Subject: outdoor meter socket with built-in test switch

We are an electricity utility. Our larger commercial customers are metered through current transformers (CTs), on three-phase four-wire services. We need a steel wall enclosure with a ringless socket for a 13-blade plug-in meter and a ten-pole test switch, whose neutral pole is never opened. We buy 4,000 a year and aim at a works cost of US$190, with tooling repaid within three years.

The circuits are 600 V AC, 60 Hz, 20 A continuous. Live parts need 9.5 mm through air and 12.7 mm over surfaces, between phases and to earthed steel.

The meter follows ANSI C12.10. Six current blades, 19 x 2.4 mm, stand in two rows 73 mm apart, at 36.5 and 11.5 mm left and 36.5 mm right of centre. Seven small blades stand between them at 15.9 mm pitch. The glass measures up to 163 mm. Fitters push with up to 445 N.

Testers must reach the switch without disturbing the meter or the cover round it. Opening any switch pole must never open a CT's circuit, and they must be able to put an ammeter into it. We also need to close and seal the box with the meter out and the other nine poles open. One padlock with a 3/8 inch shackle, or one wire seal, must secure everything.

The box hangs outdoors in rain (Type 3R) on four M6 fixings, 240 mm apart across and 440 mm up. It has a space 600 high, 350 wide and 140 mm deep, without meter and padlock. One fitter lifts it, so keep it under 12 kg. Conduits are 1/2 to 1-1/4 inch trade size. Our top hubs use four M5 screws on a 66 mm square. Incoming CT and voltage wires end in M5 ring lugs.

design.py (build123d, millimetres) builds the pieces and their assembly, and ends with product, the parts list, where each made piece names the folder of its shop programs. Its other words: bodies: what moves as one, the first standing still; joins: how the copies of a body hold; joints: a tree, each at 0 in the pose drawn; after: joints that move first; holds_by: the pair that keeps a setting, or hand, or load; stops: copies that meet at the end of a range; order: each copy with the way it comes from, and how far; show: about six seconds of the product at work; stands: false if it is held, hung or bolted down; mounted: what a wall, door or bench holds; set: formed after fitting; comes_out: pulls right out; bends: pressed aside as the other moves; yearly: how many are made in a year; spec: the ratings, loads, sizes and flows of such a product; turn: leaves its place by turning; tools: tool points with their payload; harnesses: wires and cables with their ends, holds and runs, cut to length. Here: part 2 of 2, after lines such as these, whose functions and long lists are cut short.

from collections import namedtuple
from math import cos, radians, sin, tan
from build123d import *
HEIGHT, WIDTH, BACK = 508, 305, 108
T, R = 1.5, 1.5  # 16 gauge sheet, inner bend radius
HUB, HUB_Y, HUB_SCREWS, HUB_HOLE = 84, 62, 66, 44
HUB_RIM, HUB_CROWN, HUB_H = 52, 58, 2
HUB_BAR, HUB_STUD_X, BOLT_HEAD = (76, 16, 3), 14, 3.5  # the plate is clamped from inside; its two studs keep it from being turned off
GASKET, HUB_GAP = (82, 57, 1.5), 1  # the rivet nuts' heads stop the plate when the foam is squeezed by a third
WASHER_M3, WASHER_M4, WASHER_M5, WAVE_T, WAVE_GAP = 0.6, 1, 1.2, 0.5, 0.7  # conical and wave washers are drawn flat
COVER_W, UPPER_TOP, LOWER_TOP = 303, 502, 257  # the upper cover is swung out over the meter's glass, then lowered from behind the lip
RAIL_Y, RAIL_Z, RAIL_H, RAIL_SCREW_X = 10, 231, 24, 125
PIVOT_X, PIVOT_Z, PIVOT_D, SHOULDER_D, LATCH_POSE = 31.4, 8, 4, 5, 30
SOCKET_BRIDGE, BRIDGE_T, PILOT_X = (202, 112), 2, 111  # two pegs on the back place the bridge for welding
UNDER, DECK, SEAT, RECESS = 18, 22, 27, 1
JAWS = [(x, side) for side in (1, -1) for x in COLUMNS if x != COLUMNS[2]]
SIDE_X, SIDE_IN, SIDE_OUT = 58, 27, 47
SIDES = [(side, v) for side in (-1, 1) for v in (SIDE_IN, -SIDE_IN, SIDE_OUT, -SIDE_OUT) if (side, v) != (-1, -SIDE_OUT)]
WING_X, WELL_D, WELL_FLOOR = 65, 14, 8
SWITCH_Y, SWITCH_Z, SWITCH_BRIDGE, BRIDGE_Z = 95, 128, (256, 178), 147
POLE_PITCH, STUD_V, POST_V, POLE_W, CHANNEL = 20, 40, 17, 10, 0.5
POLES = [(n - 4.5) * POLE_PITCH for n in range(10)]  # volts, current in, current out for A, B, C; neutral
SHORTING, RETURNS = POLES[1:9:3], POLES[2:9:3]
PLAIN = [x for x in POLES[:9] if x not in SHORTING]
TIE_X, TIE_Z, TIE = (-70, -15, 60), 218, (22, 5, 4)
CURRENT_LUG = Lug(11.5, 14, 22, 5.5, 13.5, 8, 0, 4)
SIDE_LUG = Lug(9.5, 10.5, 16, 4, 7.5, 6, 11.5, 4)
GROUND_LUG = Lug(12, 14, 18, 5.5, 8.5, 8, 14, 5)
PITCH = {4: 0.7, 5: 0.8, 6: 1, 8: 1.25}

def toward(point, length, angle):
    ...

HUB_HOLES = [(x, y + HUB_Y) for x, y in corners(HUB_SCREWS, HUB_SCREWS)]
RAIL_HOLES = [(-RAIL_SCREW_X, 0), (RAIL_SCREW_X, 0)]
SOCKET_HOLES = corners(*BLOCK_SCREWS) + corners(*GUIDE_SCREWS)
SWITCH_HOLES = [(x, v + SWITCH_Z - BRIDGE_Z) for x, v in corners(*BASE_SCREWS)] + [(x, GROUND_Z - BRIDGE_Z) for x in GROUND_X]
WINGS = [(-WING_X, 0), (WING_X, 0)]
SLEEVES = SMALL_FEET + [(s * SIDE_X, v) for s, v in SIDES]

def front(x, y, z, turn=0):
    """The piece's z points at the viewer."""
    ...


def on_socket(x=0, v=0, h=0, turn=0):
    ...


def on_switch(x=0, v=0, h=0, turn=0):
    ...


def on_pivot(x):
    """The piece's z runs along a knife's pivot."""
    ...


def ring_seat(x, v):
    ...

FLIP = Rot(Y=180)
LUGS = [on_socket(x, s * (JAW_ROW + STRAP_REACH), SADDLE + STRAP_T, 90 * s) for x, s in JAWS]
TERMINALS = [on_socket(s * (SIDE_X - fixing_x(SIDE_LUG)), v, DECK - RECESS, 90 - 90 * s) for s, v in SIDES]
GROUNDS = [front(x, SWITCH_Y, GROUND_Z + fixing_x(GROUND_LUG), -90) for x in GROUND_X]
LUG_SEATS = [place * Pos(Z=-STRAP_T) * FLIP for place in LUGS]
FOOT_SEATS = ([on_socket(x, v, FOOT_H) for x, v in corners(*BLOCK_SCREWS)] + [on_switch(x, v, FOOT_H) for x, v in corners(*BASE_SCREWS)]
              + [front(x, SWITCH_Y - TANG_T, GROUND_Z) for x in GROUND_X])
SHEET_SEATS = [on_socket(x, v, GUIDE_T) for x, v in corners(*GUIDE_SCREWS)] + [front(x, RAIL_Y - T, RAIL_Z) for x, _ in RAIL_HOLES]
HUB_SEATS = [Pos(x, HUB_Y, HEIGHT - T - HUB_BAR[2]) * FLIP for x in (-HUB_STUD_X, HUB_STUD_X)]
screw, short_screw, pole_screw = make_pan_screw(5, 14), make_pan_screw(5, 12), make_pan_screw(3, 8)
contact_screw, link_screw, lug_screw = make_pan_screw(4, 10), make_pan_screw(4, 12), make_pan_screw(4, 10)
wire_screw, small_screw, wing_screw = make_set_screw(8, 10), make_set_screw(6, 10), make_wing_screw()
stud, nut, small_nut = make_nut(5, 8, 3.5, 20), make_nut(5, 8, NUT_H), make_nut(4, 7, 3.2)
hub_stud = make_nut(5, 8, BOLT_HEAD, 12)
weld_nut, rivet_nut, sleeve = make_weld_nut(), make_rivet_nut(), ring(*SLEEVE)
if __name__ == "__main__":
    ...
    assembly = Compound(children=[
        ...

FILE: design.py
        *[place * Pos(Z=WASHER_M4) * lug_screw for place in LUG_SEATS],  # Lug screw
        *[on_socket(x, v, UNDER) * sleeve for x, v in SLEEVES],  # Link sleeve
        *[place * Pos(Z=CURRENT_LUG.height + 0.5) * Rot(Z=55) * wire_screw for place in LUGS],  # Wire screw
        *[place * Pos(Z=GROUND_LUG.height) * wire_screw for place in GROUNDS],  # Wire screw
        *[place * Pos(Z=SIDE_LUG.height + 1) * Rot(Z=65) * small_screw for place in TERMINALS],  # Small wire screw
        *[on_socket(x, v, DECK + WELL_FLOOR, -35) * wing_screw for x, v in WINGS],  # Wing screw
        *[on_socket(x, v, UNDER) * FLIP * small_nut for x, v in WINGS],  # Carrier nut
        *[Pos(x, HUB_Y, HEIGHT + HUB_GAP + HUB_H - BOLT_HEAD) * hub_stud for x in (-HUB_STUD_X, HUB_STUD_X)],  # Hub stud
        *[place * Pos(Z=WASHER_M5) * nut for place in HUB_SEATS],  # Hub nut
        *[place * Pos(Z=WASHER_M5) * screw for place in FOOT_SEATS],  # Screw
        *[place * Pos(Z=WASHER_M5) * short_screw for place in SHEET_SEATS],  # Short screw
        *[Pos(x, y, HEIGHT) * rivet_nut for x, y in HUB_HOLES],  # Rivet nut
        *[on_socket(x, v, -BRIDGE_T) * FLIP * weld_nut for x, v in SOCKET_HOLES],  # Weld nut
        *[front(x, SWITCH_Y + T, BRIDGE_Z + v) * FLIP * weld_nut for x, v in SWITCH_HOLES],  # Weld nut
        *[front(x, RAIL_Y + T, RAIL_Z) * FLIP * weld_nut for x, _ in RAIL_HOLES],  # Weld nut
    ])


def copies(name, last, first=1):
    return [f"{name}-{n}" for n in range(first, last + 1)]


def made(material, finish, *names, **more):
    return {name: {"folder": name.lower().replace(" ", "_"), "material": material, "finish": finish, **more} for name in names}


def thread(d, end, start=0, male=True):
    return [{"male": male, "d": d, "pitch": PITCH[d], "from": [0, 0, start], "to": [0, 0, end]}]


def put(names, way=(0, -1, 0), travel=120):
    return {"put": names, "from": way, "travel": travel}


def point(place, x=0, y=0, z=0):
    return [round(c, 2) for c in (place * Pos(x, y, z)).position]


def current_wire(n):
    """Lug n, its mouth and the way there: the upper row is reached through the tunnel of the block bridge."""
    x, side = JAWS[n]
    way = [(-90, -16), (50, -16), (78, -6), (81, 16)] if side > 0 else [(-115, 5), (-88, 26)]
    mouth = point(LUGS[n], CURRENT_LUG.length / 2, 0, CURRENT_LUG.at)
    return {"on": f"Current lug-{n + 1}", "by": "screw", "at": mouth, "out": [0, 0, side]}, [point(on_socket(x, v, h)) for v, h in way], "AWG10", 20


def voltage_wire(side, v):
    n, wide = SIDES.index((side, v)), 104 if v > 0 else 96
    way = [(wide - 10, -100, 14), (wide, v - 22, 26), (wide - 8, v - 3, 26)]
    mouth = point(TERMINALS[n], SIDE_LUG.length / 2, 0, SIDE_LUG.at)
    return ({"on": f"Side terminal-{n + 1}", "by": "screw", "at": mouth, "out": [side, 0, 0]},
            [point(on_socket(side * x, v, h)) for x, v, h in way], "AWG12", 1)


def harness(phase, wires):
    """One phase, from the switch's top studs through a tie to the socket. wires: net, way, free lengths before and after the tie."""
    n = "ABC".index(phase)
    tie = {"tie": "Switch bridge-1", "at": [TIE_X[n], SWITCH_Y - TIE[2] - 5.5, TIE_Z], "along": ABOVE}
    loom = {"name": f"Phase {phase}", "after": "Screw-10", "ends": {}, "holds": {"tie": tie}, "runs": [], "wires": []}
    for pole, (net, (end, way, size, amps), below, above) in enumerate(wires, 3 * n):
        seat = point(on_switch(POLES[pole], STUD_V, ring_seat(POLES[pole], STUD_V)))
        loom["ends"] |= {f"{net} switch": {"on": f"Stud-{pole + 1}", "by": "ring M5", "at": seat, "out": ABOVE, "row": [0, -1, 0]}, f"{net} socket": end}
        loom["runs"] += [[f"{net} switch", below, "tie"], {"via": ["tie", above, *way, f"{net} socket"], "dressed": True}]
        loom["wires"].append([net, f"{net} switch.1", f"{net} socket.1", f"{size} grey 600 V", amps])
    return loom


GREY, TIN = "#6c6666 paint", "tin"
BEHIND, ABOVE, BELOW, RIGHT = (0, 1, 0), (0, 0, 1), (0, 0, -1), (1, 0, 0)
KNIVES = copies("Knife", 6) + copies("Shorting knife", 3)
LATCH_RANGE, LATCH_OPEN, COVER_SWING, COVER_DROP = (-284, LATCH_POSE), -40, -3, 260
OPENED = {"latch": LATCH_OPEN, "cover.turn": COVER_SWING, "cover.slide": COVER_DROP}

product = {
    "name": "Instrument-rated meter socket, 13 jaws, with test switch",
    "yearly": 4000,
    "pieces": {
        **made("galvanised steel DX51D", GREY, "Body", "Cap", "Rain baffle", "Hub plate", "Hub bar", "Bottom", "Hasp", "Rail", "Block bridge",
               "Switch bridge", "Upper cover", "Cover bracket", "Lower cover"),
        **made("structural steel S355", "zinc steel", "Meter guide"),
        **made("foam", "black rubber", "Hub gasket"),  # closed-cell EPDM
        **made("stainless steel 304", "stainless steel", "Latch"),
        **made("BMC", "black plastic", "Block", "Carrier", "Switch base", "Meter blank"),
        **made("PA6-GF30 V0", "red plastic", "Handle"),
        **made("phosphor bronze", TIN, "Current jaw", "Small jaw", "Clip", "Hinge post", "Jack leaf"),
        **made("phosphor bronze", TIN, "Shorting spring", flexible=True),
        **made("stainless spring steel 301", "stainless steel", "Jaw spring", "Earth spring"),
        **made("copper ETP", TIN, "Strap", "Knife", "Shorting knife", "Neutral bar"),
        **made("brass C260", TIN, "Short link", "Bent link", "Pulse link", "Centre link"),
        **made("aluminium 6061-T6", TIN, "Current lug", "Side terminal", "Ground lug"),
        "Screw": {"bought": "ISO7045 M5x14", "finish": "stainless steel"},
        "Short screw": {"bought": "ISO7045 M5x12", "finish": "stainless steel"},
        "Contact screw": {"bought": "ISO7045 M4x10", "material": "brass", "finish": TIN},
        "Link screw": {"bought": "ISO7045 M4x12", "material": "brass", "finish": TIN},
        "Lug screw": {"bought": "ISO7045 M4x10", "finish": "zinc steel"},
        "Pole screw": {"bought": "ISO7045 M3x8", "finish": "zinc steel"},
        "Stud": {"bought": "ISO4017 M5x20", "material": "brass", "finish": TIN},
        "Stud nut": {"bought": "ISO4032 M5", "material": "brass", "finish": TIN},
        "Terminal nut": {"bought": "ISO4032 M5", "material": "brass", "finish": TIN},
        "Link sleeve": {"bought": "round spacer M4 x 3, bore 4.3, outside 7, tinned brass", "material": "brass", "finish": TIN, "grams": 0.6},
        "Carrier nut": {"bought": "ISO4032 M4", "finish": "zinc steel"},
        "Hub stud": {"bought": "ISO4017 M5x12", "finish": "stainless steel"},
        "Hub nut": {"bought": "ISO4032 M5", "finish": "zinc steel"},
        "Weld nut": {"bought": "flanged weld nut M5, ISO 21670", "material": "steel", "finish": GREY, "grams": 2.3, "threads": thread(5, 5, male=False)},
        "Rivet nut": {"bought": "closed-end rivet nut M5, sealed flat head, sheet 0.5-3", "material": "stainless steel 304", "finish": "stainless steel",
                      "grams": 3.2, "threads": thread(5, -13.5, -3.5, male=False), "set": True},
        "Washer": {"bought": "conical spring washer M5, DIN 6796, 5.3 x 11 x 1.2", "material": "stainless steel 304", "finish": "stainless steel", "grams": 0.7},
        "Small washer": {"bought": "conical spring washer M4, DIN 6796, 4.3 x 9 x 1", "material": "phosphor bronze", "finish": TIN, "grams": 0.4},
        "Pole washer": {"bought": "conical spring washer M3, DIN 6796, 3.2 x 7 x 0.6", "material": "stainless steel 304", "finish": "stainless steel", "grams": 0.15},
        "Wave washer": {"bought": "DIN137 M3", "finish": "stainless steel"},
        "Latch washer": {"bought": "DIN137 M5", "finish": "stainless steel"},
        "Knife rivet": {"bought": "RIVET 3x5.7", "material": "brass", "finish": TIN},  # spun to a stop, which leaves the wave washer sprung
        "Earth rivet": {"bought": "RIVET 3x2", "material": "stainless steel 304", "finish": "stainless steel"},
        "Latch rivet": {"bought": "tubular shoulder rivet 4 x 6, shoulder 5 x 2.2, large head", "material": "stainless steel 304", "finish": "stainless steel",
                        "grams": 1.5, "set": True},
        "Wire screw": {"bought": "slotted set screw M8 x 10, dog point, ISO 7435", "material": "steel", "finish": TIN, "grams": 2.6, "threads": thread(8, -6)},
        "Small wire screw": {"bought": "slotted set screw M6 x 10, dog point, ISO 7435", "material": "steel", "finish": "zinc steel", "grams": 1.5, "threads": thread(6, -7)},
        "Wing screw": {"bought": "wing screw M4 x 16, narrow wings", "material": "steel", "finish": "zinc steel", "grams": 3, "threads": thread(4, -16)},
    },
    "bodies": {"frame": ["Body-1"], "cover": ["Lower cover-1", "Latch washer-1", "Latch rivet-1"], "latch": ["Latch-1"],
               **{f"knife {n}": [name, f"Handle-{n}"] for n, name in enumerate(KNIVES, 1)}},
    "joins": [*[[f"{name}-1", "Body-1", "weld"] for name in ("Block bridge", "Switch bridge", "Bottom", "Rail", "Cap")],  # spot welds
              ["Rain baffle-1", "Cap-1", "weld"], ["Hasp-1", "Bottom-1", "weld"],
              ["Cover bracket-1", "Upper cover-1", "weld"], ["Latch rivet-1", "Lower cover-1", "stake"],
              *[[f"Weld nut-{n}", name, "weld"] for n, name in enumerate(["Block bridge-1"] * 8 + ["Switch bridge-1"] * 6 + ["Rail-1"] * 2, 1)],
              *[[name, "Cap-1", "stake"] for name in copies("Rivet nut", 4)],
              *[[name, "Hub plate-1", "weld"] for name in copies("Hub stud", 2)],
              *[[name, "Block-1", "glue"] for name in copies("Carrier nut", 2)],  # they stay in their traps when the carrier is off
              *[[f"Handle-{n}", name, "overmould"] for n, name in enumerate(KNIVES, 1)]],
    "joints": [
        {"name": "cover", "type": "turn-slide", "on": "frame", "moves": "cover", "at": [0, T, LOWER_TOP], "about": RIGHT,
         "axis": [0, *toward((0, 0), 1, COVER_SWING - 90)],
         "range": {"turn": [COVER_SWING, 0], "slide": [0, COVER_DROP]}, "comes_out": True,
         "after": {"latch": LATCH_OPEN, "cover.turn": COVER_SWING},
         "holds_by": "hand"},  # it hangs on the hasp; swung off, it is carried by hand
        {"name": "latch", "type": "hinge", "on": "cover", "moves": "latch", "at": [PIVOT_X, 0, PIVOT_Z], "axis": [0, -1, 0],
         "range": LATCH_RANGE, "holds_by": ["Latch washer-1", "Latch-1"]},
        *[{"name": f"knife {n}", "type": "hinge", "on": "frame", "moves": f"knife {n}", "at": on_pivot(x).position, "axis": RIGHT,
           "range": [0, 90], "after": OPENED, "holds_by": [f"Hinge post-{n}", KNIVES[n - 1]]} for n, x in enumerate(PLAIN + SHORTING, 1)],
    ],
    "stops": [{"joint": "cover.slide", "at": 0, "between": ["Lower cover-1", "Hasp-1"]},
              *[{"joint": "latch", "at": at, "between": ["Latch-1", "Hasp-1"]} for at in LATCH_RANGE],
              *[{"joint": f"knife {n}", "at": at, "between": [name, f"Hinge post-{n}"]} for n, name in enumerate(KNIVES, 1) for at in (0, 90)]],
    "bends": [[f"Shorting spring-{n}", f"Shorting knife-{n}"] for n in (1, 2, 3)],
    "order": [
        {"group": "block bridge", "steps": [put(["Block bridge-1"]), put(copies("Weld nut", 8), BEHIND)]},
        {"group": "switch bridge", "steps": [put(["Switch bridge-1"]), put(copies("Weld nut", 14, 9), BEHIND)]},
        {"group": "rail", "steps": [put(["Rail-1"]), put(copies("Weld nut", 16, 15), BEHIND)]},
        {"group": "bottom", "steps": [put(["Bottom-1"]), put(["Hasp-1"], BELOW)]},
        {"group": "cap", "steps": [put(["Cap-1"]), put(["Rain baffle-1"], BELOW)]},
        {"group": "hub plate", "steps": [put(["Hub plate-1"]), put(copies("Hub stud", 2), BELOW)]},
        put(["Body-1"]), put(["@block bridge"]), put(["@switch bridge"]), put(["@bottom"], BELOW), put(["@rail"]), put(["@cap"], ABOVE),
        put(["Earth spring-1"], BELOW), put(copies("Earth rivet", 2), ABOVE, 30),  # on the coated box
        put(copies("Rivet nut", 4) + ["Hub gasket-1"], ABOVE), put(["@hub plate"], ABOVE), put(["Hub bar-1"], BELOW),
        put(copies("Washer", 58, 57), BELOW), put(copies("Hub nut", 2), BELOW),
        {"group": "socket", "steps": [
            put(["Block-1"]), put(copies("Jaw spring", 6)),
            put(copies("Current jaw", 3), ABOVE), put(copies("Current jaw", 6, 4), BELOW),
            put(copies("Strap", 3), ABOVE), put(copies("Strap", 6, 4), BELOW),
            put(copies("Small washer", 6), BEHIND), put(copies("Contact screw", 6), BEHIND), put(copies("Current lug", 6)),
            put(copies("Small washer", 26, 21), BEHIND), put(copies("Lug screw", 6), BEHIND), put(copies("Link sleeve", 14)), put(copies("Side terminal", 7)),
            put(copies("Short link", 2) + copies("Bent link", 2) + copies("Pulse link", 2) + ["Centre link-1"], BEHIND),
            put(copies("Small washer", 20, 14), BEHIND), put(copies("Link screw", 7), BEHIND), put(copies("Small jaw", 7)),
            put(copies("Small washer", 13, 7)), put(copies("Contact screw", 13, 7)),
            put(["Carrier-1"]), put(copies("Carrier nut", 2), BEHIND), put(copies("Wing screw", 2))]},
        *[{"group": f"pole {n}", "steps": [
            put([name]), put([f"Handle-{n}"]), put([f"Hinge post-{n}"], BEHIND),  # the handle is moulded on, not pushed on
            put([f"Wave washer-{n}"], RIGHT), put([f"Knife rivet-{n}"], RIGHT)]} for n, name in enumerate(KNIVES, 1)],
        {"group": "switch", "steps": [
            put(["Switch base-1"]), put(copies("Washer", 20)), put(copies("Jack leaf", 3)), put(copies("Jack leaf", 6, 4)),
            put(copies("Clip", 9) + ["Neutral bar-1"]), *[put([f"@pole {n}"]) for n in range(1, 10)],
            put(copies("Pole washer", 18), BEHIND), put(copies("Pole screw", 18), BEHIND),
            put(copies("Shorting spring", 3), BELOW), put(copies("Stud", 20), BEHIND),
            put(copies("Pole washer", 21, 19)), put(copies("Pole screw", 21, 19)), put(copies("Stud nut", 20))]},
        put(["@socket"]), put(["@switch"]), put(copies("Meter guide", 2) + copies("Ground lug", 2)),
        put(copies("Washer", 54, 41)), put(copies("Screw", 10) + copies("Short screw", 4)),
        put(copies("Washer", 40, 21)), put(copies("Terminal nut", 20) + copies("Wire screw", 8) + copies("Small wire screw", 7)),
        put(["Meter blank-1"]),
        {"group": "upper", "steps": [put(["Upper cover-1"]), put(["Cover bracket-1"], BEHIND)]},
        {"put": ["@upper"], "turn": {"at": [0, T, UPPER_TOP], "axis": RIGHT, "angle": -8}, "path": [[0, 0, -4.4], [0, -120, 0]]},
        put(copies("Washer", 56, 55)), put(copies("Short screw", 6, 5)),
        {"put": ["Lower cover-1"], "turn": {"at": [0, T, LOWER_TOP], "axis": RIGHT, "angle": COVER_SWING}, "path": [[0, 0, -15], [0, -60, 0]]},
        put(["Latch-1"], ABOVE, 30), put(["Latch washer-1"]), put(["Latch rivet-1"]),  # riveted on the bench, and open as the cover goes on
    ],
    "harnesses": [  # grey switchboard wire from the test switch to the socket
        harness("A", [("VA", voltage_wire(-1, SIDE_IN), 53, 230), ("IA", current_wire(0), 48, 310), ("RA", current_wire(3), 56, 125)]),
        harness("B", [("VB", voltage_wire(-1, -SIDE_IN), 51, 200), ("IB", current_wire(1), 48, 300), ("RB", current_wire(4), 56, 110)]),
        harness("C", [("VC", voltage_wire(1, -SIDE_IN), 59, 170), ("IC", current_wire(2), 50, 305), ("RC", current_wire(5), 50, 120),
                      ("N", voltage_wire(1, SIDE_IN), 59, 235)])],
    "show": [{"move": {"latch": LATCH_OPEN}, "seconds": 0.5},
             {"move": {"cover.turn": COVER_SWING}, "seconds": 0.3}, {"move": {"cover.slide": COVER_DROP}, "seconds": 1},
             {"move": {f"knife {n}": 90 for n in range(7, 10)}, "seconds": 0.8},
             {"move": {f"knife {n}": 90 for n in range(1, 7)}, "seconds": 0.8},
             {"move": {f"knife {n}": 0 for n in range(1, 7)}, "seconds": 0.5},
             {"move": {f"knife {n}": 0 for n in range(7, 10)}, "seconds": 0.5},
             {"move": {"cover.slide": 0}, "seconds": 0.9}, {"move": {"cover.turn": 0}, "seconds": 0.3},
             {"move": {"latch": LATCH_POSE}, "seconds": 0.6}],
    "stands": False,
    "mounted": ["Body-1"],
    "spec": {"volts": 600, "amps": 20, "hz": 60, "ka": 10, "watts_lost": 8, "ip": 14,  # with a meter fitted, behind the utility's fuses; CT loops are never fused
             "loads": [{"on": "Block-1", "newtons": 445, "way": BEHIND}],  # a meter pushed home
             "mates": [["Current jaw-1", "ANSI C12.10 meter blade 19 x 2.4"], ["Body-1", "holes 240"], ["Cap-1", "holes 66"]],
             "swap": {"pull": [0, -1, 0], "grip": "Lower cover-1", "release": "latch", "live": False, "tools": True}},  # the meter is what is swapped, after both covers
}
